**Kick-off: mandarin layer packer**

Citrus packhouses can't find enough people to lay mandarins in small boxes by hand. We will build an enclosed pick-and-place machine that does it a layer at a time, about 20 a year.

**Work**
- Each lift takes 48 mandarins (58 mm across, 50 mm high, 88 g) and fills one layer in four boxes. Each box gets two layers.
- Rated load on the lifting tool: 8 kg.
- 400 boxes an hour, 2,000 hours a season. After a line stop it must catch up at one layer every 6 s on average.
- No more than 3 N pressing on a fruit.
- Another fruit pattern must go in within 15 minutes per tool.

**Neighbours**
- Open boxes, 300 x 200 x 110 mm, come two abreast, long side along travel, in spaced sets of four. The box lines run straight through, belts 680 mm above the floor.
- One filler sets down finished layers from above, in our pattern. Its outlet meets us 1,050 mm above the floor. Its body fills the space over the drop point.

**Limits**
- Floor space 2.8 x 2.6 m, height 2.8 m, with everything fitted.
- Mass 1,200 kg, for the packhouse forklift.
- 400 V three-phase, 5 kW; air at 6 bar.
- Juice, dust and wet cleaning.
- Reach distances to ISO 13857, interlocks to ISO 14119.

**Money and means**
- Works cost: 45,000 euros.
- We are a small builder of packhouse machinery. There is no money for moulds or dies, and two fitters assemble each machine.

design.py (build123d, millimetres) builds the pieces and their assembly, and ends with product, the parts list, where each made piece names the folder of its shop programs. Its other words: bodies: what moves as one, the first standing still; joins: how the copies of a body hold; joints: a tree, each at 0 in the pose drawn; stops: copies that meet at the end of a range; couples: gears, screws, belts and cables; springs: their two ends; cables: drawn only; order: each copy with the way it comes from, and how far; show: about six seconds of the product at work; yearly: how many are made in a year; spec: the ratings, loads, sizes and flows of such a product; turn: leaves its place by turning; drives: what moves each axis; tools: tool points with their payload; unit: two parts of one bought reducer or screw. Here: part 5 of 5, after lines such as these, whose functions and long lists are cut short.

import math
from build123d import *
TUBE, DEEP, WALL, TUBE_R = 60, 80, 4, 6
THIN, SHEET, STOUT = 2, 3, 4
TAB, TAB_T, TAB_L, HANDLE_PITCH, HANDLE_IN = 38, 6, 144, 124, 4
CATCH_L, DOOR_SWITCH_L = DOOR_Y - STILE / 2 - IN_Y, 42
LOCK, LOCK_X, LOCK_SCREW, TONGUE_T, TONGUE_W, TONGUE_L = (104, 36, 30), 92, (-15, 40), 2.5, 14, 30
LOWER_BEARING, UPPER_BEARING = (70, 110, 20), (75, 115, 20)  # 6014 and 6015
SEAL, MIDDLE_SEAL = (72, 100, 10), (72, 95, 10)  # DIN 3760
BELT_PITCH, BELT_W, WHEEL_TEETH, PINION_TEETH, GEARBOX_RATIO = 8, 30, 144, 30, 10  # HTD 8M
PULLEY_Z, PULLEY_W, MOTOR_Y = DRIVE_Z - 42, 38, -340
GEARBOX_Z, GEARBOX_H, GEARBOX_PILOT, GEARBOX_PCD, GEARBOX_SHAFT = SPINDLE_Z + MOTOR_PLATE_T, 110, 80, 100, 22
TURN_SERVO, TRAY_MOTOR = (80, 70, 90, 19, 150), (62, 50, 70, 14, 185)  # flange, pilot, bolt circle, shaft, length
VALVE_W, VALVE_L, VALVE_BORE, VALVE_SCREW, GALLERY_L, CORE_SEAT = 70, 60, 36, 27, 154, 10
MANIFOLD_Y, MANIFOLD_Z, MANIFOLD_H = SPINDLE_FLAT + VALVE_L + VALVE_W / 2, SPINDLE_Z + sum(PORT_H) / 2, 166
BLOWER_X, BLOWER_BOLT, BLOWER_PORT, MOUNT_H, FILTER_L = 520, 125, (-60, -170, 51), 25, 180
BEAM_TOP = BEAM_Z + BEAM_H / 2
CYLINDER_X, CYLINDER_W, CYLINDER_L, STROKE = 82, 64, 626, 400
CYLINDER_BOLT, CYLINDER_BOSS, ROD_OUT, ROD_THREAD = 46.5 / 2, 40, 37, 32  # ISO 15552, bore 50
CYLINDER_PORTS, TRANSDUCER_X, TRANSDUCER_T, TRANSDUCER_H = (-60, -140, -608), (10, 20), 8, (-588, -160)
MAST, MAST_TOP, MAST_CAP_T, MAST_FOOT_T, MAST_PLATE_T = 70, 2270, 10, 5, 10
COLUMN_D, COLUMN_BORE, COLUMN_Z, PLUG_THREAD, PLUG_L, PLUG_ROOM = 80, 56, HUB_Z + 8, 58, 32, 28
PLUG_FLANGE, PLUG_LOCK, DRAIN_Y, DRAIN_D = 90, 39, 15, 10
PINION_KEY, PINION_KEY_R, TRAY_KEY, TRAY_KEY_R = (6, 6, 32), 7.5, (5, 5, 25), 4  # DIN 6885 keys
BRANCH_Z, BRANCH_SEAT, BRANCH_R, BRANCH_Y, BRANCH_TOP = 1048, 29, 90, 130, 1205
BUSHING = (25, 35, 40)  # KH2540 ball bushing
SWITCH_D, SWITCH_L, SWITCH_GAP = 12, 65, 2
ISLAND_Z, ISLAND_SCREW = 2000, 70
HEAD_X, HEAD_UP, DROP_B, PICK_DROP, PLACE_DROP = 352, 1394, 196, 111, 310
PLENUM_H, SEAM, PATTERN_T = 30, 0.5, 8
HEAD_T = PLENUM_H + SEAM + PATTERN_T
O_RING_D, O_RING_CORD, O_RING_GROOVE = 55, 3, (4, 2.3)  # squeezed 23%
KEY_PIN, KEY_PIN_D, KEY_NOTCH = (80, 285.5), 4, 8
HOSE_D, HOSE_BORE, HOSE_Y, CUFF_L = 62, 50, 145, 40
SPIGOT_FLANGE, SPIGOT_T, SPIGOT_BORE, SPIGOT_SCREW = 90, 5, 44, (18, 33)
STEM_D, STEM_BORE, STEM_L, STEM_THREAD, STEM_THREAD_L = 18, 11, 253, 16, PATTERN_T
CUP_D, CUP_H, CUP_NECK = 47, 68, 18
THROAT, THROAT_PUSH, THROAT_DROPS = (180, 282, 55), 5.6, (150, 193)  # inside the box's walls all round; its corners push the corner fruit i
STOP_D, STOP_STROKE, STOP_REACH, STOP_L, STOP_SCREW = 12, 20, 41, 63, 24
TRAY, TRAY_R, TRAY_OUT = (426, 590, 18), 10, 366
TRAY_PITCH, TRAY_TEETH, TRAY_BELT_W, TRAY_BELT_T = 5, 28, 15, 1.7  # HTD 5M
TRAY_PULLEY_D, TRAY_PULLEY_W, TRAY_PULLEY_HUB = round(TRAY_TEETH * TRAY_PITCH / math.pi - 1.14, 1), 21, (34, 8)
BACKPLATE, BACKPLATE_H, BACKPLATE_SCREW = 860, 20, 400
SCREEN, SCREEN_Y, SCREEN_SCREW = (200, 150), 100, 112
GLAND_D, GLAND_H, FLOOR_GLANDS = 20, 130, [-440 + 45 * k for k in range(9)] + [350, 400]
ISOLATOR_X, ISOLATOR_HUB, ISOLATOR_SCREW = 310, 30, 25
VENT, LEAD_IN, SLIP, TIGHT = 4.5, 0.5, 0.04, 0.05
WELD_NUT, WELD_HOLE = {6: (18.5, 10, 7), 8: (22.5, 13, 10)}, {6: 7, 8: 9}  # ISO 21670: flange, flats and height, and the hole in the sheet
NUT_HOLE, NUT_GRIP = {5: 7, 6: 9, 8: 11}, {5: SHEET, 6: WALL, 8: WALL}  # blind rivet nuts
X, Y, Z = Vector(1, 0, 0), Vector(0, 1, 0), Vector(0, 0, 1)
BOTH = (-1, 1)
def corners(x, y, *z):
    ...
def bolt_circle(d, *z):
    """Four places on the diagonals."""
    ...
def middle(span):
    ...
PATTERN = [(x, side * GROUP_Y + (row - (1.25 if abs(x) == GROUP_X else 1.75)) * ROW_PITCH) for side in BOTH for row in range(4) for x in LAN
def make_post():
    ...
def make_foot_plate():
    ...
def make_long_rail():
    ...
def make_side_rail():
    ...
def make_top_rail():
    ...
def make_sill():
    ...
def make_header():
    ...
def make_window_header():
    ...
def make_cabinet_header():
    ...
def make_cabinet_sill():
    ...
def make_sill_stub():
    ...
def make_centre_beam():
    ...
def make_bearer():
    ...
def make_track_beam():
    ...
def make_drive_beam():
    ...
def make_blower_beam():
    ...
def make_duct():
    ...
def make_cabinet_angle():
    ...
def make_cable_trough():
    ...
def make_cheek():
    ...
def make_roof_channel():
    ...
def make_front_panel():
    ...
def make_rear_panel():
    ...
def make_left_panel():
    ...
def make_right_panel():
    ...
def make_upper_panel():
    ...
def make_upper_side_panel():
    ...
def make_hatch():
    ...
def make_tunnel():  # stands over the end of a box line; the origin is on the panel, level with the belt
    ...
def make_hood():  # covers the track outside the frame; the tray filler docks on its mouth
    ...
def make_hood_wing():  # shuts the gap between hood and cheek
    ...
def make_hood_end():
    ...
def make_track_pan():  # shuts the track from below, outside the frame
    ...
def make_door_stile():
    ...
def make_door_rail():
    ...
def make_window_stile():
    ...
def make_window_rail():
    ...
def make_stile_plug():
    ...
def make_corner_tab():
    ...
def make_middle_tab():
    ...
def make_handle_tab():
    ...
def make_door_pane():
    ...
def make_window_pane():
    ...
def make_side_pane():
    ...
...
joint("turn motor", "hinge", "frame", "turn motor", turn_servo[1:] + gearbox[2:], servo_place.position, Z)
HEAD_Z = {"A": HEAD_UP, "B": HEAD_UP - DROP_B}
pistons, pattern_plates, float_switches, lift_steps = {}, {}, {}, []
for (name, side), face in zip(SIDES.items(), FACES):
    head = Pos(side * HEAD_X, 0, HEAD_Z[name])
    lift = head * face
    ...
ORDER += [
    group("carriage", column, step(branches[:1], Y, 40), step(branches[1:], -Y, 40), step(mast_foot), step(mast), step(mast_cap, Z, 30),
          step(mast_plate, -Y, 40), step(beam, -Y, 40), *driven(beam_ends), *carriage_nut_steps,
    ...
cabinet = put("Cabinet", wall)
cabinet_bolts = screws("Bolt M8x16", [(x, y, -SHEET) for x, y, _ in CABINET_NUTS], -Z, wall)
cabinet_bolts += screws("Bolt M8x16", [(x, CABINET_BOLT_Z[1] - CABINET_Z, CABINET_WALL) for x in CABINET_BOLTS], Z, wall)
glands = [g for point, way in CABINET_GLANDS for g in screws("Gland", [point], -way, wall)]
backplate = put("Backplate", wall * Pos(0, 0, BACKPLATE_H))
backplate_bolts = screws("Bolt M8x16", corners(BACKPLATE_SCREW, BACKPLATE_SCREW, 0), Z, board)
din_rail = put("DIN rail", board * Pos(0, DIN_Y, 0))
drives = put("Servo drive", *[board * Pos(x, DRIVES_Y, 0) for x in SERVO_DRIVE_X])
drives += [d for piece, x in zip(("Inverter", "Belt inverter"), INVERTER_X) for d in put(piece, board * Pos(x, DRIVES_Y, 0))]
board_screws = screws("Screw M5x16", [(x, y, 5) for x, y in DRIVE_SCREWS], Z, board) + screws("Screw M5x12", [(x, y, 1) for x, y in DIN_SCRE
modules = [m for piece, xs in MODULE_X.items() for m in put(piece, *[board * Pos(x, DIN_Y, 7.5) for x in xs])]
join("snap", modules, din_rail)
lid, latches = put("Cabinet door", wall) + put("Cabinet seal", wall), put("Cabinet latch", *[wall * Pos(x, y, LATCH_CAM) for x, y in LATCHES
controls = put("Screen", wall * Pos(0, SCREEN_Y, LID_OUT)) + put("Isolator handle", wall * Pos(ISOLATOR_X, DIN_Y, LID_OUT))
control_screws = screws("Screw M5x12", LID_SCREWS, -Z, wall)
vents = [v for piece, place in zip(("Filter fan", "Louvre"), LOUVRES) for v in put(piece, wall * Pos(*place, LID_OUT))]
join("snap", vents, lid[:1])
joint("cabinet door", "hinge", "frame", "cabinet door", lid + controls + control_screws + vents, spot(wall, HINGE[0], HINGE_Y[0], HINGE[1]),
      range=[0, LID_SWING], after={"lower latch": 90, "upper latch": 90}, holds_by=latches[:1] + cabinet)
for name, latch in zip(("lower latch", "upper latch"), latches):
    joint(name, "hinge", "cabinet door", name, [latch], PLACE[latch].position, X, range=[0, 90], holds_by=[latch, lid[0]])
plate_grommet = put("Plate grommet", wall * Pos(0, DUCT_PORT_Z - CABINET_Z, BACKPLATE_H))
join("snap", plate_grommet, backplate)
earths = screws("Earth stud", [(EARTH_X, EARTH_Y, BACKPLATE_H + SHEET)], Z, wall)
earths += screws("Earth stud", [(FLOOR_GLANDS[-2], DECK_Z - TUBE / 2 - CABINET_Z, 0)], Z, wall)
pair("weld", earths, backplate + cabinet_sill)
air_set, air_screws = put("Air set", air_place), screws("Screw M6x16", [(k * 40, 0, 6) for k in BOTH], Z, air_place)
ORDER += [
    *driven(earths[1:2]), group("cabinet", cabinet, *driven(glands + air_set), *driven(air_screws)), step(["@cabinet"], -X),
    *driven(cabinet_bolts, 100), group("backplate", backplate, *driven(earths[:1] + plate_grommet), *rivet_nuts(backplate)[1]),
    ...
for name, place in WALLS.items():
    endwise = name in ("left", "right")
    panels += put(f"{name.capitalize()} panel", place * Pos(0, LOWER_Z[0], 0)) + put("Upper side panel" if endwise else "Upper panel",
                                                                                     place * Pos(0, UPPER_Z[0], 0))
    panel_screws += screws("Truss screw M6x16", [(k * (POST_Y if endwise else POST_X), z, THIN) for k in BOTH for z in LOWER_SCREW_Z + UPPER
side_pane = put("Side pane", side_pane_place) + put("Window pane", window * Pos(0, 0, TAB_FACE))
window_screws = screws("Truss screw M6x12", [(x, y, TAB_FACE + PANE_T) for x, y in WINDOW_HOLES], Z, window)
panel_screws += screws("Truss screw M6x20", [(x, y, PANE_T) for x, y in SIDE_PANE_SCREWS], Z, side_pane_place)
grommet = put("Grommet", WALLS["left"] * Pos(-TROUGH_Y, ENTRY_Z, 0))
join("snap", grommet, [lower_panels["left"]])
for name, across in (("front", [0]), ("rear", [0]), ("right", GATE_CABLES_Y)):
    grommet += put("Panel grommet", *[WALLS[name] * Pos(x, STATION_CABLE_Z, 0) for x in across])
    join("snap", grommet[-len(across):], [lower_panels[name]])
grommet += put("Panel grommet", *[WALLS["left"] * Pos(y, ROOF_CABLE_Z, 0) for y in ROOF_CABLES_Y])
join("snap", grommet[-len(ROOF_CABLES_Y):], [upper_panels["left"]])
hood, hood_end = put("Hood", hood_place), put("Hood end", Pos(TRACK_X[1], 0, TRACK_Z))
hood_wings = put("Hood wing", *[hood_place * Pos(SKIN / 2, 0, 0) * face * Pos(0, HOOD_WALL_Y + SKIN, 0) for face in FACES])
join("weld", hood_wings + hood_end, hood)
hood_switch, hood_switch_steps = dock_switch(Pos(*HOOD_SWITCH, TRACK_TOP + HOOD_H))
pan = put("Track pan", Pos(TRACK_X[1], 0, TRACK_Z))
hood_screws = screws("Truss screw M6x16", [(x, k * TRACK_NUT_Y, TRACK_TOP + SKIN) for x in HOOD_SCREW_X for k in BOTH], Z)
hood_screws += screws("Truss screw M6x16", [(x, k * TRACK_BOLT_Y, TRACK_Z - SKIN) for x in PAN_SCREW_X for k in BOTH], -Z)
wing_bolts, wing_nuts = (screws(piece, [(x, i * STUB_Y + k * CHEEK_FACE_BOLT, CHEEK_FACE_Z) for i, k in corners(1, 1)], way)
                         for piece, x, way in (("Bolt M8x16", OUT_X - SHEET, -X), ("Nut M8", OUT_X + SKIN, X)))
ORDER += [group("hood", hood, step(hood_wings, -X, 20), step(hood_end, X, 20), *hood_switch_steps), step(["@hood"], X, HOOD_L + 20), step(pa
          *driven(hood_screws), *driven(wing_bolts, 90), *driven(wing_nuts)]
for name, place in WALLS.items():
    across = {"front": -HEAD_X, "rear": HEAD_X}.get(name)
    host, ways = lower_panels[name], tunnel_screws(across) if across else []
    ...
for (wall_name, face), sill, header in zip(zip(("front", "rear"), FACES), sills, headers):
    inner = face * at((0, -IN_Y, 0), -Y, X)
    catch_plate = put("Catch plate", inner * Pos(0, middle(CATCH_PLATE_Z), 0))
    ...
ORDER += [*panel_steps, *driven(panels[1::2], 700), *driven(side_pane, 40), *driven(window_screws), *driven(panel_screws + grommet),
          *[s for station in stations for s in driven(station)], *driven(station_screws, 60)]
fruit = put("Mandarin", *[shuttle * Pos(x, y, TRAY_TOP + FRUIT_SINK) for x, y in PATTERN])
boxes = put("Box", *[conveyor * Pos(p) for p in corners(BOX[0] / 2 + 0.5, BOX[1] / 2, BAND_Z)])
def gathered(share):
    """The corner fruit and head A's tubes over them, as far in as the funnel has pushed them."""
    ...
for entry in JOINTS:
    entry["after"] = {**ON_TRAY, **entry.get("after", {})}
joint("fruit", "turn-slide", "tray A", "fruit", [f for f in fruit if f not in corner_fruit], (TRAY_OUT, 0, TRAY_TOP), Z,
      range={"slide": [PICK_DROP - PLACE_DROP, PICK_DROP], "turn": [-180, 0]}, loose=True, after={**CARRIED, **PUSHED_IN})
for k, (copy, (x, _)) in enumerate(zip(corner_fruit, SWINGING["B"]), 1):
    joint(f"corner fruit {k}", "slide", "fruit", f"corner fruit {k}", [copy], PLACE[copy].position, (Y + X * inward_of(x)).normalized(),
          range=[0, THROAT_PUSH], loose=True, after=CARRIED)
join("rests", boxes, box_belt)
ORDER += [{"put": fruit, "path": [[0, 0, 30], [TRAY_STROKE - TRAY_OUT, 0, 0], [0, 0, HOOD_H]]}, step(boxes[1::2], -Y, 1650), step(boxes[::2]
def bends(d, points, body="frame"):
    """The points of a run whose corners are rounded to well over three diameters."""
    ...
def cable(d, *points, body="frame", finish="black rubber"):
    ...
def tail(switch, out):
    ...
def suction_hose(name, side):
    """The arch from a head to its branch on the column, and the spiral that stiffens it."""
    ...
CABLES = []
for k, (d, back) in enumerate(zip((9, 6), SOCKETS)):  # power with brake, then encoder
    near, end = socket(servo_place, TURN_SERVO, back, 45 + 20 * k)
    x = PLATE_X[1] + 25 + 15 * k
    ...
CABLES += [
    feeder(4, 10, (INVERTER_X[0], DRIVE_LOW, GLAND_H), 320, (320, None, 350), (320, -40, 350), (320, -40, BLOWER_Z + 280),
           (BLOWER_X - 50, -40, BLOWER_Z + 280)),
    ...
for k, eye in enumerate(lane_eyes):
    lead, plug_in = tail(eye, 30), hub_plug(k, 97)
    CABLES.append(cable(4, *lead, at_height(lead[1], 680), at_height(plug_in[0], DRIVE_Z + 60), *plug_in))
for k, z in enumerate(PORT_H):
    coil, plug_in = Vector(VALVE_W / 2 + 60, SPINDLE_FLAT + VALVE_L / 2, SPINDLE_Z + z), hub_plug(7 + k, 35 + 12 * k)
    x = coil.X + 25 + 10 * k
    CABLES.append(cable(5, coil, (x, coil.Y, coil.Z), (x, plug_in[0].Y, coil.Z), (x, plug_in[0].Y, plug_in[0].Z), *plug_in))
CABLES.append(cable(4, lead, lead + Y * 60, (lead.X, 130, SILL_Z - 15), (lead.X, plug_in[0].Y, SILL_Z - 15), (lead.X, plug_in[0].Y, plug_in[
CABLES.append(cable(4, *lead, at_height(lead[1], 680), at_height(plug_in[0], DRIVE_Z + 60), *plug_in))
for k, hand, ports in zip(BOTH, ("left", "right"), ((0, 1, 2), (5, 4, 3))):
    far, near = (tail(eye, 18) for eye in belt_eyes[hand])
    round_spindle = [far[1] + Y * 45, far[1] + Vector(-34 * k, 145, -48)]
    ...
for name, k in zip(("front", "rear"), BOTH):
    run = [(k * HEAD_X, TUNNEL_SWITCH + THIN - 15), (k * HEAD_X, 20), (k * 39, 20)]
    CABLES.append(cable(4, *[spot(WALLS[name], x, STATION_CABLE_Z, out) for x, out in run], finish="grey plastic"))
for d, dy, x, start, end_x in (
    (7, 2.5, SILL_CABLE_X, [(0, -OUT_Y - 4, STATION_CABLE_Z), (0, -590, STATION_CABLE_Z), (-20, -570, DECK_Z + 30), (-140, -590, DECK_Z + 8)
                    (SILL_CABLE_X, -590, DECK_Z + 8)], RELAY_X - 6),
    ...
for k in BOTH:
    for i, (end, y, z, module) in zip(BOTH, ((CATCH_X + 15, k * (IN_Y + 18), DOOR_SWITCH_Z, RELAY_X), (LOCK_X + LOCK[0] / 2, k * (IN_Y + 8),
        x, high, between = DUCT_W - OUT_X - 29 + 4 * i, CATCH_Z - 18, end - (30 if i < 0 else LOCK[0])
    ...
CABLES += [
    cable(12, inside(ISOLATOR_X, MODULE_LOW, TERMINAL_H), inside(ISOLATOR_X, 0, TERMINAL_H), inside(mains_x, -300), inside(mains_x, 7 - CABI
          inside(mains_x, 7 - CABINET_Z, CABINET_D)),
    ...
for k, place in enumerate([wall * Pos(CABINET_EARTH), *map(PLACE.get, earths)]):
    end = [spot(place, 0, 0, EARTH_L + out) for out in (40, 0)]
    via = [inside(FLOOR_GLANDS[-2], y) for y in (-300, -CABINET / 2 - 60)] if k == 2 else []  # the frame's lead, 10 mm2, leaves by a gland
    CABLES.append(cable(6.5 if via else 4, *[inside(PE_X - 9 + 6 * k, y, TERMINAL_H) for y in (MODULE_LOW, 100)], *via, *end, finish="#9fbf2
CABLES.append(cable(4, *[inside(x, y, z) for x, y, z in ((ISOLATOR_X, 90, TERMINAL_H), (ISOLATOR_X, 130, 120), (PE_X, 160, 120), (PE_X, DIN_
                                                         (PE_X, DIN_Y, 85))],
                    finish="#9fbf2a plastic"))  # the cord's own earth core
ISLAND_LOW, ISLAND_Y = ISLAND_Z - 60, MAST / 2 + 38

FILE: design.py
for name, k in SIDES.items():
    hub_z = MAST_TOP + MAST_CAP_T + 26
    CABLES.append(cable(10 if k > 0 else 8, (10 * k, 26, hub_z), (10 * k, ISLAND_Y + 45, hub_z), (10 * k, ISLAND_Y, ISLAND_Z + 130),
                        (10 * k, ISLAND_Y, ISLAND_Z + 60), body="carriage"))
    for i, z in enumerate(CYLINDER_PORTS):
        x, z, elbow = k * (23 - 9 * i), BEAM_TOP + z, (k * CYLINDER_X, CYLINDER_W / 2 + 9)
        CABLES.append(cable(8 if i else 6, (x, ISLAND_Y, ISLAND_LOW), (x, ISLAND_Y, z + 70), (*elbow, z + 40), (*elbow, z + 7), body="carriage"))
    x, y, top = k * CYLINDER_X + middle(TRANSDUCER_X), ISLAND_Y - 16, BEAM_TOP + TRANSDUCER_H[1] - 15
    CABLES.append(cable(4, (6 * k, y, ISLAND_LOW), (6 * k, y, top), (x, y, top), (x, BARREL[1] / 2 + TRANSDUCER_T, top), body="carriage"))
    lead, x, y = tail(top_switches[name][0], 25), k * (MAST / 2 + 3), ISLAND_Y - 16
    CABLES.append(cable(4, *lead, (x, lead[1].Y, lead[1].Z), (x, y, lead[1].Z), (22 * k, y, lead[1].Z + 70), (22 * k, y, ISLAND_LOW), body="carriage"))
    lead = tail(float_switches[name][0], 36)
    loop = bends(4, [*lead, lead[1] + Y * 70], f"head {name}") + [["carriage", [k * 90, 300, ISLAND_Z], [-k, 0, 0]],
                                                                  ["carriage", [k * 15, MAST / 2 + 75, ISLAND_Z + 15], [0, -1, 0]]]
    CABLES.append({"d": 4, "finish": "black rubber", "through": loop})
    CABLES += suction_hose(name, k)
inlet = spot(PLACE[air_filter[0]], 0, 0, FILTER_L)
CABLES.append(cable(HOSE_D - 2, (VALVE_W / 2 + SPIGOT_T + CUFF_L, MANIFOLD_Y, MANIFOLD_Z), (inlet.X, MANIFOLD_Y, MANIFOLD_Z),
                    (inlet.X, inlet.Y - 220, MANIFOLD_Z), inlet - Y * 220, inlet, finish="#a39c90 plastic"))


def copies(name, piece):
    return [place * piece for place in PLACES[name]]


if __name__ == "__main__":
    assembly = Compound(children=[
        *copies("Post", make_post()),  # Post
        *copies("Foot plate", make_foot_plate()),  # Foot plate
        *copies("Long rail", make_long_rail()),  # Long rail
        *copies("Side rail", make_side_rail()),  # Side rail
        *copies("Top rail", make_top_rail()),  # Top rail
        *copies("Sill", make_sill()),  # Sill
        *copies("Header", make_header()),  # Header
        *copies("Cabinet header", make_cabinet_header()),  # Cabinet header
        *copies("Window header", make_window_header()),  # Window header
        *copies("Cabinet sill", make_cabinet_sill()),  # Cabinet sill
        *copies("Track beam", make_track_beam()),  # Track beam
        *copies("Sill stub", make_sill_stub()),  # Sill stub
        *copies("Centre beam", make_centre_beam()),  # Centre beam
        *copies("Bearer", make_bearer()),  # Bearer
        *copies("Drive beam", make_drive_beam()),  # Drive beam
        *copies("Blower beam", make_blower_beam()),  # Blower beam

        *copies("Duct", make_duct()),  # Duct
        *copies("Cabinet angle", make_cabinet_angle()),  # Cabinet angle
        *copies("Cable trough", make_cable_trough()),  # Cable trough
        *copies("Window stile", make_window_stile()),  # Window stile
        *copies("Window rail", make_window_rail()),  # Window rail
        *copies("Corner tab", make_corner_tab()),  # Corner tab
        *copies("Middle tab", make_middle_tab()),  # Middle tab
        *copies("Levelling foot", make_levelling_foot()),  # Levelling foot
        *copies("Nut M20", make_nut(20)),  # Nut M20
        *copies("Post cap", make_tube_cap(TUBE)),  # Post cap
        *copies("Stub cap", make_tube_cap(DEEP)),  # Stub cap
        *copies("Cheek", make_cheek()),  # Cheek
        *copies("Blanking plug", make_blanking_plug()),  # Blanking plug
        *copies("Cable clip", make_cable_clip()),  # Cable clip
        *copies("Bolt M8x16", make_hex_bolt(8, 16)),  # Bolt M8x16
        *copies("Rivet nut M6", make_rivet_nut(6)),  # Rivet nut M6
        *copies("Rivet nut M8", make_rivet_nut(8)),  # Rivet nut M8
        *copies("Rubber mount", make_rubber_mount()),  # Rubber mount
        *copies("Blower", make_blower()),  # Blower
        *copies("Filter", make_filter()),  # Filter
        *copies("Conveyor side", make_conveyor_side()),  # Conveyor side
        *copies("Left conveyor side", make_left_conveyor_side()),  # Left conveyor side
        *copies("Nip guard", make_nip_guard()),  # Nip guard
        *copies("Shaft plate", make_shaft_plate()),  # Shaft plate
        *copies("Tension lug", make_tension_lug()),  # Tension lug
        *copies("Bolt M6x40", make_hex_bolt(6, 40)),  # Bolt M6x40
        *copies("Weld nut M8", make_weld_nut(8)),  # Weld nut M8
        *copies("Box stop", make_box_stop()),  # Box stop
        *copies("Box stop pin", make_box_stop_pin()),  # Box stop pin
        *copies("Slider bed", make_slider_bed()),  # Slider bed
        *copies("Box guide", make_box_guide()),  # Box guide
        *copies("Drum motor shaft", make_drum_shaft()),  # Drum motor shaft
        *copies("Drum motor shell", make_drum_shell()),  # Drum motor shell
        *copies("Idler shaft", make_idler_shaft()),  # Idler shaft
        *copies("Idler shell", make_drum_shell()),  # Idler shell
        *copies("Box belt", make_box_belt()),  # Box belt
        *copies("Button screw M5x12", make_button_screw(5, 12)),  # Button screw M5x12
        *copies("Truss screw M6x16", make_truss_screw(6, 16)),  # Truss screw M6x16
        *copies("Washer M8", make_ring(8.4, 24, 2)),  # Washer M8
        *copies("Belt eye", make_barrel_sensor()),  # Belt eye
        *copies("Sensor nut", make_sensor_nut()),  # Sensor nut
        *copies("Rivet nut M5", make_rivet_nut(5)),  # Rivet nut M5
        *copies("Drive plate", make_drive_plate()),  # Drive plate
        *copies("Spindle housing", make_spindle_housing()),  # Spindle housing
        *copies("Screw M8x35", make_cap_screw(8, 35)),  # Screw M8x35
        *copies("Lip seal", make_lip_seal(*SEAL)),  # Lip seal
        *copies("Middle seal", make_lip_seal(*MIDDLE_SEAL)),  # Middle seal
        *copies("Grease nipple", make_grease_nipple()),  # Grease nipple
        *copies("Lower bearing outer", make_outer_ring(*LOWER_BEARING)),  # Lower bearing outer
        *copies("Lower bearing inner", make_inner_ring(*LOWER_BEARING)),  # Lower bearing inner
        *copies("Upper bearing outer", make_outer_ring(*UPPER_BEARING)),  # Upper bearing outer
        *copies("Upper bearing inner", make_inner_ring(*UPPER_BEARING)),  # Upper bearing inner
        *copies("Vacuum valve", make_vacuum_valve()),  # Vacuum valve
        *copies("Manifold", make_manifold()),  # Manifold
        *copies("Core plug", make_core_plug()),  # Core plug
        *copies("Screw M6x140", make_cap_screw(6, 140)),  # Screw M6x140
        *copies("O ring", make_o_ring()),  # O ring
        *copies("Spigot", make_spigot()),  # Spigot
        *copies("Screw M5x16", make_cap_screw(5, 16)),  # Screw M5x16
        *copies("Hose cuff", make_ring(HOSE_BORE - 0.5, HOSE_D, CUFF_L)),  # Hose cuff
        *copies("Hose clip", make_hose_clip()),  # Hose clip
        *copies("Motor plate", make_motor_plate()),  # Motor plate
        *copies("Screw M8x25", make_cap_screw(8, 25)),  # Screw M8x25
        *copies("Gearbox", make_gearbox()),  # Gearbox
        *copies("Gearbox output", make_gearbox_output()),  # Gearbox output
        *copies("Gearbox input", make_gearbox_input()),  # Gearbox input
        *copies("Screw M6x18", make_cap_screw(6, 18)),  # Screw M6x18
        *copies("Turn servo", make_servo(*TURN_SERVO)),  # Turn servo
        *copies("Turn servo rotor", make_servo_rotor(*TURN_SERVO)),  # Turn servo rotor
        *copies("Pinion", make_pinion()),  # Pinion
        *copies("Pinion key", make_key(PINION_KEY)),  # Pinion key
        *copies("Set screw", make_set_screw(6)),  # Set screw
        *copies("Jack block", make_jack_block()),  # Jack block
        *copies("Screw M6x35", make_cap_screw(6, 35)),  # Screw M6x35
        *copies("Bolt M8x70", make_hex_bolt(8, 70)),  # Bolt M8x70
        *copies("Nut M8", make_nut(8)),  # Nut M8
        *copies("Timing belt", make_timing_belt()),  # Timing belt
        *copies("Front track side", make_front_track_side()),  # Front track side
        *copies("Rear track side", make_rear_track_side()),  # Rear track side
        *copies("Track end", make_track_end()),  # Track end
        *copies("Runner", make_runner()),  # Runner
        *copies("Bumper", make_bumper()),  # Bumper
        *copies("Tray gearmotor", make_tray_gearmotor()),  # Tray gearmotor
        *copies("Tray gearmotor shaft", make_tray_gearmotor_shaft()),  # Tray gearmotor shaft
        *copies("Tray pulley", make_tray_pulley()),  # Tray pulley
        *copies("Pulley set screw", make_set_screw(4)),  # Pulley set screw
        *copies("Return stud", make_return_stud()),  # Return stud
        *copies("Return pulley", make_return_pulley()),  # Return pulley
        *copies("Tray belt", make_tray_belt()),  # Tray belt
        *copies("Belt block", make_belt_block()),  # Belt block
        *copies("Belt clamp", make_belt_clamp()),  # Belt clamp
        *copies("Key pin", make_dowel(KEY_PIN_D)),  # Key pin
        *copies("Screw M10x30", make_cap_screw(10, 30)),  # Screw M10x30
        *copies("Screw M6x16", make_cap_screw(6, 16)),  # Screw M6x16
        *copies("Buffer", make_buffer()),  # Buffer
        *copies("Bush block", make_bush_block()),  # Bush block
        *copies("Ball bushing", make_ring(BUSHING[0] + SLIP, BUSHING[1] + TIGHT, BUSHING[2])),  # Ball bushing
        *copies("Screw M6x20", make_cap_screw(6, 20)),  # Screw M6x20
        *copies("Table", make_table()),  # Table
        *copies("Tray", make_tray()),  # Tray
        *copies("Washer M6", make_ring(6.4, 18, 1.6)),  # Washer M6
        *copies("Tie plate", make_tie_plate()),  # Tie plate
        *copies("Tie rib", make_tie_rib()),  # Tie rib
        *copies("Screw M8x20", make_cap_screw(8, 20)),  # Screw M8x20
        *copies("Bolt M8x20", make_hex_bolt(8, 20)),  # Bolt M8x20
        *copies("Fascia", make_fascia()),  # Fascia
        *copies("Track cap", make_track_cap()),  # Track cap
        *copies("Button screw M6x16", make_button_screw(6, 16)),  # Button screw M6x16
        *copies("Eye bar", make_eye_bar()),  # Eye bar
        *copies("Rubbing strip", make_rubbing_strip()),  # Rubbing strip
        *copies("Truss screw M6x20", make_truss_screw(6, 20)),  # Truss screw M6x20
        *copies("Lane eye", make_barrel_sensor()),  # Lane eye
        *copies("Proximity switch", make_barrel_sensor()),  # Proximity switch
        *copies("Apron", make_apron()),  # Apron
        *copies("Short apron", make_short_apron()),  # Short apron
        *copies("Funnel", make_funnel()),  # Funnel
        *copies("Funnel wing", make_funnel_wing()),  # Funnel wing
        *copies("Star knob", make_star_knob()),  # Star knob
        *copies("Funnel eye", make_funnel_eye()),  # Funnel eye
        *copies("Sensor hub", make_sensor_hub()),  # Sensor hub
        *copies("Screw M6x25", make_cap_screw(6, 25)),  # Screw M6x25
        *copies("Column", make_column()),  # Column
        *copies("Divider", make_divider()),  # Divider
        *copies("Divider pad", make_divider_pad()),  # Divider pad
        *copies("Edge seal", make_edge_seal()),  # Edge seal
        *copies("Branch bend", make_branch_bend()),  # Branch bend
        *copies("Mast foot", make_mast_foot()),  # Mast foot
        *copies("Mast", make_mast()),  # Mast
        *copies("Mast plate", make_mast_plate()),  # Mast plate
        *copies("Mast cap", make_mast_cap()),  # Mast cap
        *copies("Beam", make_beam()),  # Beam
        *copies("Beam end", make_beam_end()),  # Beam end
        *copies("Bolt M6x16", make_hex_bolt(6, 16)),  # Bolt M6x16
        *copies("Cylinder", make_cylinder()),  # Cylinder
        *copies("Cable tie", make_cable_tie()),  # Cable tie
        *copies("Top plate", make_top_plate()),  # Top plate
        *copies("Screw M8x18", make_cap_screw(8, 18)),  # Screw M8x18
        *copies("Switch bracket", make_switch_bracket()),  # Switch bracket
        *copies("Valve island", make_valve_island()),  # Valve island
        *copies("Cam ring", make_cam_ring()),  # Cam ring
        *copies("Wheel spacer", make_wheel_spacer()),  # Wheel spacer
        *copies("Wheel", make_wheel()),  # Wheel
        *copies("Column plug", make_column_plug()),  # Column plug
        *copies("Plug pad", make_plug_pad()),  # Plug pad
        *copies("Taper bush", make_taper_bush()),  # Taper bush
        *copies("Drain valve", make_drain_valve()),  # Drain valve
        *copies("Belt guard", make_belt_guard()),  # Belt guard
        *copies("Union stator", make_union_stator()),  # Union stator
        *copies("Union rotor", make_union_rotor()),  # Union rotor
        *copies("Roof channel", make_roof_channel()),  # Roof channel
        *copies("Guide rod", make_guide_rod()),  # Guide rod
        *copies("Rod foot", make_rod_foot()),  # Rod foot
        *copies("Countersunk screw M10x30", make_countersunk_screw(10, 30)),  # Countersunk screw M10x30
        *copies("Countersunk screw M8x35", make_countersunk_screw(8, 35)),  # Countersunk screw M8x35
        *copies("Bridge", make_bridge()),  # Bridge
        *copies("Vane", make_vane()),  # Vane
        *copies("Screw M5x12", make_cap_screw(5, 12)),  # Screw M5x12
        *copies("Piston rod", make_piston_rod()),  # Piston rod
        *copies("Float target", make_float_target()),  # Float target
        *copies("Float stud", make_float_stud()),  # Float stud
        *copies("Float spring", make_float_spring()),  # Float spring
        *copies("Float cap", make_float_cap()),  # Float cap
        *copies("Plenum", make_plenum()),  # Plenum
        *copies("Gasket", make_gasket()),  # Gasket
        *copies("Screw M8x30", make_cap_screw(8, 30)),  # Screw M8x30
        *copies("Head rail", make_head_rail()),  # Head rail
        *copies("Weld nut M6", make_weld_nut(6)),  # Weld nut M6
        *copies("Lip screw", make_set_screw(5)),  # Lip screw
        *copies("Head clamp", make_head_clamp()),  # Head clamp
        *copies("Dowel", make_dowel(6)),  # Dowel
        *copies("Button screw M8x14", make_button_screw(8, 14)),  # Button screw M8x14
        *copies("Pattern plate", make_pattern_plate()),  # Pattern plate
        *copies("Stem", make_stem()),  # Stem
        *copies("Cup", make_cup()),  # Cup
        *copies("Nipple", make_nipple()),  # Nipple
        *copies("Sleeve", make_sleeve()),  # Sleeve
        *copies("Swing stem", make_swing_stem()),  # Swing stem
        *copies("Cabinet", make_cabinet()),  # Cabinet
        *copies("Gland", make_gland()),  # Gland
        *copies("Backplate", make_backplate()),  # Backplate
        *copies("DIN rail", make_din_rail()),  # DIN rail
        *copies("Servo drive", make_drive(60, 180)),  # Servo drive
        *copies("Inverter", make_drive(110, 150)),  # Inverter
        *copies("Belt inverter", make_drive(72, 130)),  # Belt inverter
        *copies("Contactor", make_module(45, 90)),  # Contactor
        *copies("PLC", make_module(150, 80)),  # PLC
        *copies("Fuse block", make_module(36, 90)),  # Fuse block
        *copies("Safety relay", make_module(45, 115)),  # Safety relay
        *copies("Standstill monitor", make_module(22.5, 115)),  # Standstill monitor
        *copies("Power supply", make_module(60, 120)),  # Power supply
        *copies("Breaker", make_module(54, 70)),  # Breaker
        *copies("Isolator", make_isolator()),  # Isolator
        *copies("Earth terminal", make_module(24, 55)),  # Earth terminal
        *copies("Cabinet door", make_cabinet_door()),  # Cabinet door
        *copies("Cabinet seal", make_cabinet_seal()),  # Cabinet seal
        *copies("Cabinet latch", make_cabinet_latch()),  # Cabinet latch
        *copies("Isolator handle", make_isolator_handle()),  # Isolator handle
        *copies("Screen", make_screen()),  # Screen
        *copies("Filter fan", make_filter_fan()),  # Filter fan
        *copies("Louvre", make_louvre()),  # Louvre
        *copies("Plate grommet", make_round_grommet(SHEET)),  # Plate grommet
        *copies("Earth stud", make_earth_stud()),  # Earth stud
        *copies("Nut M6", make_nut(6)),  # Nut M6
        *copies("Air set", make_air_set()),  # Air set
        *copies("Front panel", make_front_panel()),  # Front panel
        *copies("Upper panel", make_upper_panel()),  # Upper panel
        *copies("Rear panel", make_rear_panel()),  # Rear panel
        *copies("Left panel", make_left_panel()),  # Left panel
        *copies("Upper side panel", make_upper_side_panel()),  # Upper side panel
        *copies("Right panel", make_right_panel()),  # Right panel
        *copies("Hatch", make_hatch()),  # Hatch
        *copies("Tunnel", make_tunnel()),  # Tunnel
        *copies("Hood", make_hood()),  # Hood
        *copies("Hood wing", make_hood_wing()),  # Hood wing
        *copies("Hood end", make_hood_end()),  # Hood end
        *copies("Track pan", make_track_pan()),  # Track pan
        *copies("Dock switch", make_round_unit(30, DOOR_SWITCH_L)),  # Dock switch
        *copies("Side pane", make_side_pane()),  # Side pane
        *copies("Window pane", make_window_pane()),  # Window pane
        *copies("Truss screw M6x12", make_truss_screw(6, 12)),  # Truss screw M6x12
        *copies("Grommet", make_grommet()),  # Grommet
        *copies("Panel grommet", make_round_grommet(THIN)),  # Panel grommet
        *copies("Catch plate", make_catch_plate()),  # Catch plate
        *copies("Magnet catch", make_round_unit(22, CATCH_L)),  # Magnet catch
        *copies("Door switch", make_round_unit(30, DOOR_SWITCH_L)),  # Door switch
        *copies("Guard lock", make_guard_lock()),  # Guard lock
        *copies("Lock tongue", make_lock_tongue()),  # Lock tongue
        *copies("Stop station", make_stop_station()),  # Stop station
        *copies("Start rocker", make_start_rocker()),  # Start rocker
        *copies("Stop button", make_stop_button()),  # Stop button
        *copies("Door stile", make_door_stile()),  # Door stile
        *copies("Door rail", make_door_rail()),  # Door rail
        *copies("Stile plug", make_stile_plug()),  # Stile plug
        *copies("Handle tab", make_handle_tab()),  # Handle tab
        *copies("Door pane", make_door_pane()),  # Door pane
        *copies("Handle", make_handle()),  # Handle
        *copies("Code magnet", make_code_magnet()),  # Code magnet
        *copies("Pivot bush", make_pivot_bush()),  # Pivot bush
        *copies("Pivot screw", make_pivot_screw()),  # Pivot screw
        *copies("Mandarin", make_mandarin()),  # Mandarin
        *copies("Box", make_box()),  # Box
    ])

CREAM, STEEL, STAINLESS, ALUMINIUM = "#d9d3ab paint", "mild steel S235", "stainless steel 304", "aluminium 6061-T6"
PITCH = {4: 0.7, 5: 0.8, 6: 1, 8: 1.25, 10: 1.5, 20: 2.5}


def made(material, finish, *names, **more):
    return {name: {"folder": name.lower().replace(" ", "_"), "material": material, "finish": finish, **more} for name in names}


def bought(what, finish, material, grams, *threads, **more):
    return {"bought": what, "finish": finish, "material": material, "grams": grams,
            **({"threads": [t for some in threads for t in some]} if threads else {}), **more}


def thread(male, d, points, way, long, pitch=None):
    return [{"male": male, "d": d, "pitch": pitch or PITCH[d], "from": list(p), "to": list(Vector(*p) + way * long)} for p in points]


def tapped(*given, **more):
    return thread(False, *given, **more)


def stud_thread(d, long, pitch=None, start=0):
    return thread(True, d, [(0, 0, start)], -Z, long, pitch)


STANDARDS = {"Screw M": "ISO4762", "Bolt M": "ISO4017", "Button screw M": "ISO7380", "Countersunk screw M": "ISO10642", "Nut M": "ISO4032"}
TURN_MOTOR = "AC servo motor 750 W 400 V, 2.39 Nm, 3000 rpm, with absolute encoder and holding brake"
GEARMOTOR = "AC servo gearmotor 400 W 400 V, planetary 10:1, 12 Nm, 300 rpm, with absolute encoder"
REDUCER = "planetary gearbox 10:1, size 90, with clamp hub"
AIR_CYLINDER = "air cylinder ISO 15552, 50 x 400, with cushions, position transducer and spring-applied rod lock"
DRUM_MOTOR, IDLER = "drum motor 80 x 424, 400 V 180 W, 0.35 m/s", "idler roller 80 x 424 on ball bearings"
UNION, STATION = "rotary air union G3/8 with 8-way slip ring 24 V 5 A", "start and emergency stop station 24 V"
RETURN_PULLEY = "toothed idler HTD 28-5M-15 on ball bearings, with stud"
WHEEL = "timing pulley HTD 144-8M-30 with taper clamp bush 3020, bore 70"
BOX_STOP = "pull solenoid 24 V 15 W, stroke 20, with sprung stop pin"
ENCLOSURE = "steel enclosure 1000 x 1000 x 270, IP 55, with hinged and sealed door, two latches, and holes and weld nuts to order"
CODED_SWITCH = "coded magnetic safety switch 24 V, two channels"

product = {
    "name": "Rotary twin-head mandarin layer packer",
    "yearly": 20,
    "pieces": {
        **made(STEEL, CREAM, "Post", "Foot plate", "Long rail", "Side rail", "Top rail", "Sill", "Header", "Window header", "Cabinet header",
               "Cabinet sill", "Sill stub",
               "Centre beam", "Bearer", "Track beam", "Drive beam", "Blower beam", "Duct", "Cabinet angle", "Cable trough", "Cheek", "Roof channel",
               "Door stile", "Door rail",
               "Window stile", "Window rail", "Stile plug", "Corner tab", "Middle tab", "Handle tab", "Catch plate", "Drive plate", "Motor plate",
               "Mast", "Mast foot",
               "Mast plate", "Mast cap", "Beam", "Beam end", "Top plate", "Switch bracket", "Vane", "Head rail", "Head clamp", "Tie plate",
               "Tie rib"),
        **made("steel DC01", CREAM, "Front panel", "Rear panel", "Left panel", "Right panel", "Upper panel", "Upper side panel", "Belt guard", "Hatch"),
        **made("galvanised steel DX51D", "zinc steel", "Backplate"),
        **made(STEEL, "#33302a paint", "Front track side", "Rear track side"),
        **made(STEEL, "zinc steel", "Jack block", "Wheel spacer", "Float cap", "Float target", "Tension lug", "Shaft plate", "Belt block"),
        **made(STAINLESS, "stainless steel", "Column plug", threads=stud_thread(PLUG_THREAD, PLUG_L - 4, 2, PLUG_L)),
        **made(STEEL, "blackened steel", "Cam ring"),
        **made(STAINLESS, CREAM, "Column", threads=tapped(PLUG_THREAD, [(0, 0, 0)], Z, PLUG_ROOM - 3, 2)),
        **made("hardened shaft steel", "steel", "Guide rod"),  # sold hardened, ground and hard-chromed
        **made("stainless steel 303", "stainless steel", "Float stud"),
        **made(STAINLESS, "stainless steel", "Funnel wing", "Apron", "Short apron", "Conveyor side", "Left conveyor side", "Slider bed", "Nip guard", "Fascia",
               "Track cap", "Eye bar", "Float spring", "Divider", "Tunnel", "Hood", "Hood wing", "Hood end", "Track pan"),
        **made(ALUMINIUM, "aluminium", "Spindle housing", "Manifold", "Bush block", "Rod foot", "Bridge", "Plenum", "Spigot", "Table"),
        **made(ALUMINIUM, "#33302a paint", "Track end"),
        **made(ALUMINIUM, "aluminium", "Pattern plate", threads=tapped(STEM_THREAD, [(x, y, 0) for x, y in PATTERN], Z, PATTERN_T, 1)),
        **made(ALUMINIUM, "aluminium", "Stem", "Nipple", threads=stud_thread(STEM_THREAD, STEM_THREAD_L - STEM_RELIEF[1], 1, STEM_THREAD_L)),
        **made("acetal (POM)", "white plastic", "Swing stem", "Pivot bush"),
        **made("HDPE", "white plastic", "Funnel", "Tray", "Box guide", "Rubbing strip"),
        **made("HDPE", "black plastic", "Runner"),
        **made("PC", "clear", "Door pane", "Window pane", "Side pane"),
        **made("silicone", "black rubber", "Sleeve"),
        **made("foam", "black rubber", "Gasket", "Plug pad", "Divider pad"),  # closed-cell, food grade
        **made("rubber NBR", "black rubber", "Buffer"),

        **{name: {"bought": f"{standard} M{name.removeprefix(kind)}"} for name in PLACES for kind, standard in STANDARDS.items() if name.startswith(kind)},
        "Set screw": {"bought": "ISO4026 M6x8"},
        "Pulley set screw": {"bought": "ISO4026 M4x8"},
        "Lip screw": {"bought": "ISO4026 M5x8"},
        "Key pin": {"bought": f"ISO2338 {KEY_PIN_D}x16"},
        "Dowel": {"bought": "ISO2338 6x16", "finish": "blackened steel"},
        **{f"Truss screw M6x{long}": bought(f"truss head screw M6x{long}, A2", "stainless steel", STAINLESS, 6, stud_thread(6, long)) for long in (12, 16, 20)},
        **{f"Rivet nut M{d}": bought(f"blind rivet nut M{d}, knurled, small countersunk head", "zinc steel", "cold-heading steel C10C", d * d // 13,
                                     tapped(d, [(0, 0, -grip - 1)], -Z, d), set=True) for d, grip in NUT_GRIP.items()},
        **{f"Weld nut M{d}": bought(f"flanged weld nut ISO 21670 M{d}", finish, material, 3 * d - 12, tapped(d, [(0, 0, 0)], Z, WELD_NUT[d][2]))
           for d, finish, material in ((6, CREAM, STEEL), (8, "stainless steel", STAINLESS))},
        "Grease nipple": bought("grease nipple DIN 71412 A M6", "zinc steel", STEEL, 3, stud_thread(6, 5.5)),
        "Drain valve": bought("duckbill drain valve M10, food grade", "stainless steel", STAINLESS, 16, stud_thread(DRAIN_D, 10)),
        "Bumper": bought("rubber bumper 20 x 15 with M6 stud", "black rubber", "rubber NBR", 12, stud_thread(6, 12)),
        "Blanking plug": bought("snap-in blanking plug for a 20 hole", "black plastic", "LDPE", 2),
        "Cable clip": bought("self-adhesive cable clip 8", "black plastic", "PA6", 1),
        "O ring": {"bought": f"ORING {O_RING_D - O_RING_CORD}x{O_RING_CORD}"},
        "Earth stud": bought("earth weld stud M6 with ring lug and lock nut", "zinc steel", STEEL, 9),
        "Panel grommet": bought("grommet for a 16 hole in 2 mm", "black rubber", "rubber EPDM", 1),
        "Plate grommet": bought("grommet for a 16 hole in 3 mm", "black rubber", "rubber EPDM", 1),
        "Pivot screw": bought("shoulder screw ISO 7379 10 x 90, M8", "blackened steel", "alloy steel 42CrMo4", 68, stud_thread(8, 13)),
        "Washer M6": bought("large washer ISO 7093 M6, A2", "stainless steel", STAINLESS, 3),
        "Washer M8": bought("large washer ISO 7093 M8", "zinc steel", STEEL, 6),
        "Pinion key": bought("parallel key DIN 6885 A 6 x 6 x 32", "steel", "steel C45", 9),
        "Levelling foot": bought("levelling foot M20 x 150, 100 mm pad", "stainless steel", STAINLESS, 900, stud_thread(20, 110, start=150)),
        "Post cap": bought("ribbed tube insert 60 x 60", "black plastic", "LDPE", 15),
        "Stub cap": bought("ribbed tube insert 80 x 60", "#d9d3ab plastic", "LDPE", 19),
        "Handle": bought("bridge handle, 124 centres, M6 inserts", "black plastic", "PA6-GF30", 110,
                         tapped(6, [(0, k * HANDLE_PITCH / 2, 0) for k in BOTH], Z, 12)),
        "Star knob": bought("star knob 40 with stud M8 x 16 and nylon locking patch", "black plastic", "PA6-GF30", 26, stud_thread(8, 16)),
        "Magnet catch": bought("pot magnet door catch 22 x 36, 60 N", "black plastic", STEEL, 80, tapped(6, [(0, 0, 0)], Z, 16)),
        **{name: bought(CODED_SWITCH, "black plastic", "PBT-GF30", 45, tapped(6, [(0, 0, 0)], Z, 16)) for name in ("Door switch", "Dock switch")},
        "Guard lock": bought("guard lock 24 V 6 W, ISO 14119, locked by spring, 1,000 N, with lock monitoring", "red plastic", "PBT-GF30", 220,
                             tapped(5, [(x, 0, 0) for x in LOCK_SCREW], Z, 12)),
        "Lock tongue": bought("angled tongue for the guard lock", "stainless steel", STAINLESS, 30),
        "Code magnet": bought("self-adhesive coded magnet 18 x 3", "grey plastic", "PBT-GF30", 3),
        "Stop station": bought(STATION, "#c9c7bc plastic", "ABS V0", 220),
        "Start rocker": bought(STATION, "black plastic", "ABS V0", 10),
        "Stop button": bought(STATION, "red plastic", "ABS V0", 25),
        "Lower bearing outer": bought("ball bearing 6014-2RS", "steel", "bearing steel 100Cr6", 400),
        "Lower bearing inner": bought("ball bearing 6014-2RS", "steel", "bearing steel 100Cr6", 200),
        "Upper bearing outer": bought("ball bearing 6015-2RS", "steel", "bearing steel 100Cr6", 425),
        "Upper bearing inner": bought("ball bearing 6015-2RS", "steel", "bearing steel 100Cr6", 215),
        "Lip seal": bought("radial shaft seal 72 x 100 x 10", "black rubber", "rubber NBR", 60),
        "Middle seal": bought("radial shaft seal 72 x 95 x 10", "black rubber", "rubber NBR", 50),
        "Edge seal": bought("edge sealing profile 10 x 7 for 3 mm sheet, food grade", "white plastic", "silicone", 32),
        "Ball bushing": bought("linear ball bushing KH2540-PP with wipers", "steel", "bearing steel 100Cr6", 66),
        "Wheel": bought(WHEEL, "blackened steel", "cast iron", 11400),
        "Taper bush": bought(WHEEL, "steel", "cast iron", 1800),
        "Pinion": bought("timing pulley HTD 30-8M-30, bore 22", "blackened steel", "steel C45", 1240, tapped(6, [(23, 0, PULLEY_W + 6)], -X, 9)),
        "Timing belt": bought("timing belt HTD 1440-8M-30", "black rubber", "rubber CR", 250),
        "Gearbox": bought(REDUCER, "dark grey paint", STEEL, 2400, tapped(6, [(x, y, GEARBOX_H) for x, y in SERVO_BOLTS], -Z, 16)),
        "Gearbox output": bought(REDUCER, "steel", "alloy steel 42CrMo4", 700),
        "Gearbox input": bought(REDUCER, "steel", "alloy steel 42CrMo4", 300),
        "Turn servo": bought(TURN_MOTOR, "black paint", ALUMINIUM, 2400),
        "Turn servo rotor": bought(TURN_MOTOR, "steel", "steel C45", 900),
        "Tray gearmotor": bought(GEARMOTOR, "black paint", ALUMINIUM, 2050, tapped(5, bolt_circle(TRAY_MOTOR[2], 0), Z, 12)),
        "Tray gearmotor shaft": bought(GEARMOTOR, "steel", "alloy steel 42CrMo4", 300),
        "Tray pulley": bought("timing pulley HTD 28-5M-15, bore 14 with keyway", "aluminium", ALUMINIUM, 90,
                              tapped(4, [(TRAY_PULLEY_HUB[0] / 2, 0, -TRAY_PULLEY_HUB[1] / 2)], -X, 7.5)),
        "Return stud": bought(RETURN_PULLEY, "stainless steel", STAINLESS, 85, tapped(8, [(0, 0, 0)], Z, 16)),
        "Return pulley": bought(RETURN_PULLEY, "aluminium", ALUMINIUM, 95),
        "Tray belt": bought("timing belt HTD 2100-5M-15", "black rubber", "rubber CR", 125),
        "Belt clamp": bought("toothed clamp plate for HTD 5M-15", "aluminium", ALUMINIUM, 26),
        "Cylinder": bought(AIR_CYLINDER, "aluminium", "aluminium 6063-T6", 3300, tapped(8, corners(CYLINDER_BOLT, CYLINDER_BOLT, 0), -Z, 16),
                           tapped(8, corners(CYLINDER_BOLT, CYLINDER_BOLT, -CYLINDER_L), Z, 16)),
        "Piston rod": bought(AIR_CYLINDER, "steel", "steel C45", 1650, stud_thread(16, ROD_THREAD, 1.5, ROD_THREAD)),
        "Cable tie": bought("cable tie 4.8 x 300", "black plastic", "PA6", 2, flexible=True),
        "Valve island": bought("valve island 24 V with bus node, two proportional 5/3 valves with position controllers, two 3/2 valves, four inputs, "
                               "and a valve supply of its own", "grey plastic", ALUMINIUM, 900),
        "Union stator": bought(UNION, "aluminium", ALUMINIUM, 900),
        "Union rotor": bought(UNION, "steel", STAINLESS, 800),
        "Proximity switch": bought("inductive proximity switch M12 x 1, 24 V, 4 mm on all metals", "nickel", "brass C360", 30,
                                   stud_thread(SWITCH_D, SWITCH_L, 1)),
        "Lane eye": bought("diffuse photoelectric sensor M12 x 1, 24 V", "black plastic", "PBT-GF30", 18, stud_thread(SWITCH_D, SWITCH_L, 1)),
        "Belt eye": bought("diffuse photoelectric sensor M12 x 1, 24 V", "black plastic", "PBT-GF30", 18, stud_thread(SWITCH_D, SWITCH_L, 1)),
        "Sensor nut": bought("lock nut M12 x 1, 17 across flats", "nickel", "brass C360", 5, tapped(SWITCH_D, [(0, 0, 0)], Z, 4, 1)),
        "Funnel eye": bought("photoelectric sensor 24 V on a swivel foot", "aluminium", ALUMINIUM, 160),
        "Sensor hub": bought("field bus hub 24 V with twelve M12 sockets", "yellow plastic", "PBT-GF30", 350),
        "Branch bend": bought("stainless weld bend 50 x 4, R 90, with long tangent", CREAM, STAINLESS, 1000),
        "Hose cuff": bought("soft cuff for 50 mm suction hose", "#a39c90 plastic", "TPE", 45),
        "Hose clip": bought("worm drive hose clip 50-70", "stainless steel", STAINLESS, 28),
        "Cup": bought("bellows suction cup 47 x 68, food grade", "#9e2f1c plastic", "silicone", 24),
        "Vacuum valve": bought("3/2 vacuum valve DN 36, 24 V 30 W, with face seals and vacuum switch", "dark grey paint", ALUMINIUM, 1200),
        "Core plug": bought("core plug DIN 443, 40", "zinc steel", "steel DC01", 25),
        "Blower": bought("side channel blower 400 V 2.2 kW, 50 L/s, 22 kPa, with silencers", "grey paint", "aluminium A380", 27000,
                         tapped(G2[0], [BLOWER_PORT], Y, 30, G2[1])),
        "Filter": bought("in-line vacuum filter G2 with relief valve set to 1.7 kPa, opening 1,600 mm2", "black paint", "steel DC01", 2200, stud_thread(G2[0], 20, G2[1])),
        "Rubber mount": bought("rubber mount 30 x 25, M8", "black rubber", "rubber NR", 45, stud_thread(8, 20), tapped(8, [(0, 0, MOUNT_H)], -Z, 10)),
        "Drum motor shaft": bought(DRUM_MOTOR, "stainless steel", STAINLESS, 4500),
        "Drum motor shell": bought(DRUM_MOTOR, "stainless steel", STAINLESS, 3200),
        "Idler shaft": bought(IDLER, "stainless steel", STAINLESS, 1400),
        "Idler shell": bought(IDLER, "stainless steel", STAINLESS, 3000),
        "Box belt": bought("endless conveyor belt 420 x 2660", "#1f3a8a plastic", "TPU", 2600),
        "Box stop": bought(BOX_STOP, "zinc steel", STEEL, 260),
        "Box stop pin": bought(BOX_STOP, "stainless steel", "stainless steel 430", 110),
        "Cabinet door": bought(ENCLOSURE, "#a9ab9c paint", "steel DC01", 15400),
        "Cabinet seal": bought(ENCLOSURE, "black rubber", "foam", 60),
        "Cabinet latch": bought(ENCLOSURE, "zinc steel", "zinc", 55),
        "Cabinet": bought(ENCLOSURE, "#a9ab9c paint", "steel DC01", 24800, tapped(8, CABINET_NUTS, Z, 10), tapped(6, AIR_SET_NUTS, X, 8),
                          tapped(8, corners(BACKPLATE_SCREW, BACKPLATE_SCREW, BACKPLATE_H), -Z, 16),
                          *[tapped(GLAND_D, [p], way, 6, 1.5) for p, way in CABINET_GLANDS]),
        "Gland": bought("cable gland M20 x 1.5", "black plastic", "PA6", 10, stud_thread(GLAND_D, 9, 1.5)),
        "Grommet": bought("slot grommet 140 x 40", "black rubber", "rubber EPDM", 18),
        "DIN rail": bought("mounting rail TH35 x 7.5", "zinc steel", "steel DC01", 270),
        "Isolator": bought("main switch 400 V 25 A, three poles, with shaft", "grey plastic", "PC V0", 250),
        "Isolator handle": bought("door coupling handle for the main switch, IP 65, padlockable", "red plastic", "PC V0", 90,
                                  tapped(5, [(k * ISOLATOR_SCREW, 0, 0) for k in BOTH], Z, 12)),
        "Breaker": bought("circuit breaker 400 V C16, three poles", "white plastic", "PC V0", 360),
        "Contactor": bought("contactor 400 V 18 A with mirror contact, coil 24 V", "grey plastic", "PC V0", 480),
        "Power supply": bought("power supply 400 V to 24 V 10 A", "aluminium", ALUMINIUM, 900),
        "Safety relay": bought("safety relay 24 V, two channels, with instant and delayed outputs", "yellow plastic", "PC V0", 250),
        "Standstill monitor": bought("safe standstill monitor 24 V, sensorless, with release delay", "yellow plastic", "PC V0", 180),
        "PLC": bought("PLC 24 V with field bus master", "dark grey plastic", "PC V0", 550),
        "Servo drive": bought("servo drive 400 V 750 W, 8 A peak, with safe torque off and brake output", "dark grey plastic", "PC V0", 1600),
        "Inverter": bought("inverter 400 V 2.2 kW 5.6 A", "dark grey plastic", "PC V0", 1800),
        "Belt inverter": bought("inverter 400 V 0.37 kW 1.2 A", "dark grey plastic", "PC V0", 1100),
        "Fuse block": bought("electronic fuse 24 V, four ways of 4 A", "grey plastic", "PC V0", 160),
        "Earth terminal": bought("earth terminal block, six ways of 10 mm2", "#9fbf2a plastic", "PA6 V0", 90),
        "Screen": bought("touch screen 10 inch 24 V", "black plastic", "PC V0", 1100, tapped(5, [(k * SCREEN_SCREW, 0, 0) for k in BOTH], Z, 12)),
        "Filter fan": bought("filter fan 24 V 12 W, 105 m3/h", "#a9ab9c plastic", "ABS V0", 800),
        "Louvre": bought("outlet filter 204 x 204", "#a9ab9c plastic", "ABS V0", 250),
        "Air set": bought("filter regulator G3/8 with gauge, dump valve and pressure switch", "dark grey plastic", "aluminium A380", 700),
        "Mandarin": bought("mandarin", "#f47a0c plastic", "fruit", 88, prop=True),
        "Box": bought("fruit box 300 x 200 x 110", "#b98f5a paint", "card", 120, prop=True),
    },
    "bodies": BODIES,
    "joins": JOINS,
    "joints": JOINTS,
    "stops": STOPS,
    "springs": SPRINGS,
    "couples": [
        {"follows": "pinion", "drive": "turn", "between": pinion + wheel, "belt": timing_belt[0]},
        {"follows": "turn motor", "drive": "pinion", "ratio": GEARBOX_RATIO, "between": [gearbox[2], gearbox[1]], "unit": True},
        {"follows": "tray pulley", "drive": "tray feed", "ratio": 360 / (TRAY_TEETH * TRAY_PITCH), "between": tray_pulley + belt_clamps[:1], "belt": tray_belt[0]},
        {"follows": "return pulley", "drive": "tray pulley", "between": return_pulley[1:] + tray_pulley, "belt": tray_belt[0]},
        {"follows": "lower tray", "drive": "tray feed", "ratio": -1, "between": belt_clamps[::-1], "belt": tray_belt[0]},
        {"follows": "idler", "drive": "box feed", "between": idler[1:] + drum[1:], "belt": box_belt[0]},
    ],
    "drives": [
        # 2.39 N m x 48 x 0.92; 13.5 kg m2 takes 54 N m for half a turn in 2 s. The controller holds the turn to 130 of the drive's 195 degrees/s
        {"joint": "turn", "by": turn_servo, "rated": 105, "peak": 310, "speed": 195, "brake": True},
        *[{"joint": f"lift {name}", "by": [cylinder, pistons[name][0]], "rated": 1000, "peak": 1170, "speed": 600, "brake": True}
          for name, cylinder in zip(SIDES, cylinders)],  # 6 bar
        {"joint": "tray feed", "by": tray_motor, "rated": 500, "peak": 1050, "speed": 600},  # 12 N m on a pitch radius of 22.3; the trays change places during the turn
        *[{"joint": f"{hand} box stop", "by": stop, "rated": 10, "peak": 20, "speed": 200} for hand, stop in box_stops.items()],
        {"joint": "box feed", "by": drum, "rated": 18, "peak": 30, "speed": 480},
    ],
    "tools": [{"on": pattern_plates[name][0], "at": [k * HEAD_X, 0, HEAD_Z[name] - HEAD_T - STEM_L - CUP_H], "payload_kg": 8} for name, k in SIDES.items()],

    # 400 V three-phase, 16 A: mains cord (5 x 2.5) - isolator - breaker - two contactors in series - both servo drives and both inverters.
    #   Servo drive 1 (8 A peak): turn servo (2.4 A, 7.2 peak) and its brake by a 9 mm cable, its encoder by a 6 mm one.
    #   Servo drive 2: tray gearmotor (1.3 A, 3.9 peak) and its encoder likewise.
    #   Inverter 1: blower (4.9 A), 10 mm cable. Inverter 2: drum motor (0.6 A), 7 mm cable into its hollow shaft. All lie in the trough.
    # Earth: cord - terminal - a stud of its own on cabinet, backplate, cabinet door and frame. Each motor is earthed by its cable.
    # 24 V, 10 A: isolator - second breaker - power supply - fuse block - PLC with screen, fan, safety relay and standstill monitor.
    #   The PLC commands each drive by a bus lead. The funnel eye and the air set's pressure switch go straight to it.
    #   Sensor hub 1 (3 A, 8 mm bus cable): both vacuum valves with their vacuum switches, the home and tray switches and the six lane eyes.
    #   Sensor hub 2 (1.4 A, on the bus cable's second supply, by way of hub 1): both box stops and the four belt eyes.
    #   Valve island (8 mm bus cable by way of the slip ring): a position transducer, a head-up and a bottoming switch for each lift.
    #     Its controllers ramp at 1.5 m/s2, stop at the taught height, and make the last 50 mm at 100 mm/s; the bottoming switch is for faults.
    #   Safety relay, two channels in: four door switches, four guard locks, three dock switches, both stop buttons and both contactors' mirror contacts.
    #     Out at once: the stop command to the PLC; the island's valve supply (1 A, 6 mm cable by way of the slip ring) and the air set's dump valve,
    #       so that the rod locks grip.
    #     Out after 0.3 s, when the turn servo has braked (0.1 s): safe torque off of all four drives, which sets the brake, and a coil lead to each contactor.
    #   Standstill monitor: watches the turn servo's phases, and frees the guard locks (1 A) a second after the relay has dropped and the carriage stands.
    # Air, 6 bar: air set - rotary union - valve island - two ports and the lock of each cylinder.
    # Vacuum, 1.7 kPa: cups - plenum - hose - one half of the column - its chamber in the spindle - valve - manifold - hose - filter - blower.
    "cables": CABLES,
    "order": ORDER,
    "show": [
        {"move": {"tray feed": -TRAY_OUT, "lift B": DROP_B - PLACE_DROP}, "seconds": 1},
        {"move": {"lift A": -PICK_DROP, "lift B": 0}, "seconds": 0.8},
        {"move": {"lift A": 0, "fruit.slide": PICK_DROP, "lift B": DROP_B}, "seconds": 0.8},
        {"move": {"turn": -180, "fruit.turn": -180}, "seconds": 2},
        *[{"move": {"lift A": -drop, "fruit.slide": PICK_DROP - drop, **gathered(share)}, "seconds": seconds, "steady": True}
          for drop, share, seconds in zip((*THROAT_DROPS, PLACE_DROP), (0, 1, 0), (0.5, 0.2, 0.5))],
        {"move": {"lift A": 0}, "seconds": 1},
        {"move": {"left box stop": STOP_STROKE, "right box stop": STOP_STROKE}, "seconds": 0.2},
        {"move": {"box feed": 180}, "seconds": 0.6},
    ],
    "spec": {
        "grams": 850000,
        "volts": 400,
        "watts": 5000,
        "flows": [{"of": "air", "bar": 0.017, "in": [0, k * BRANCH_Y, BRANCH_TOP - 5], "out": [VALVE_W / 2 + CUFF_L, MANIFOLD_Y, MANIFOLD_Z],
                   "bore": 10} for k in BOTH],
    },
}
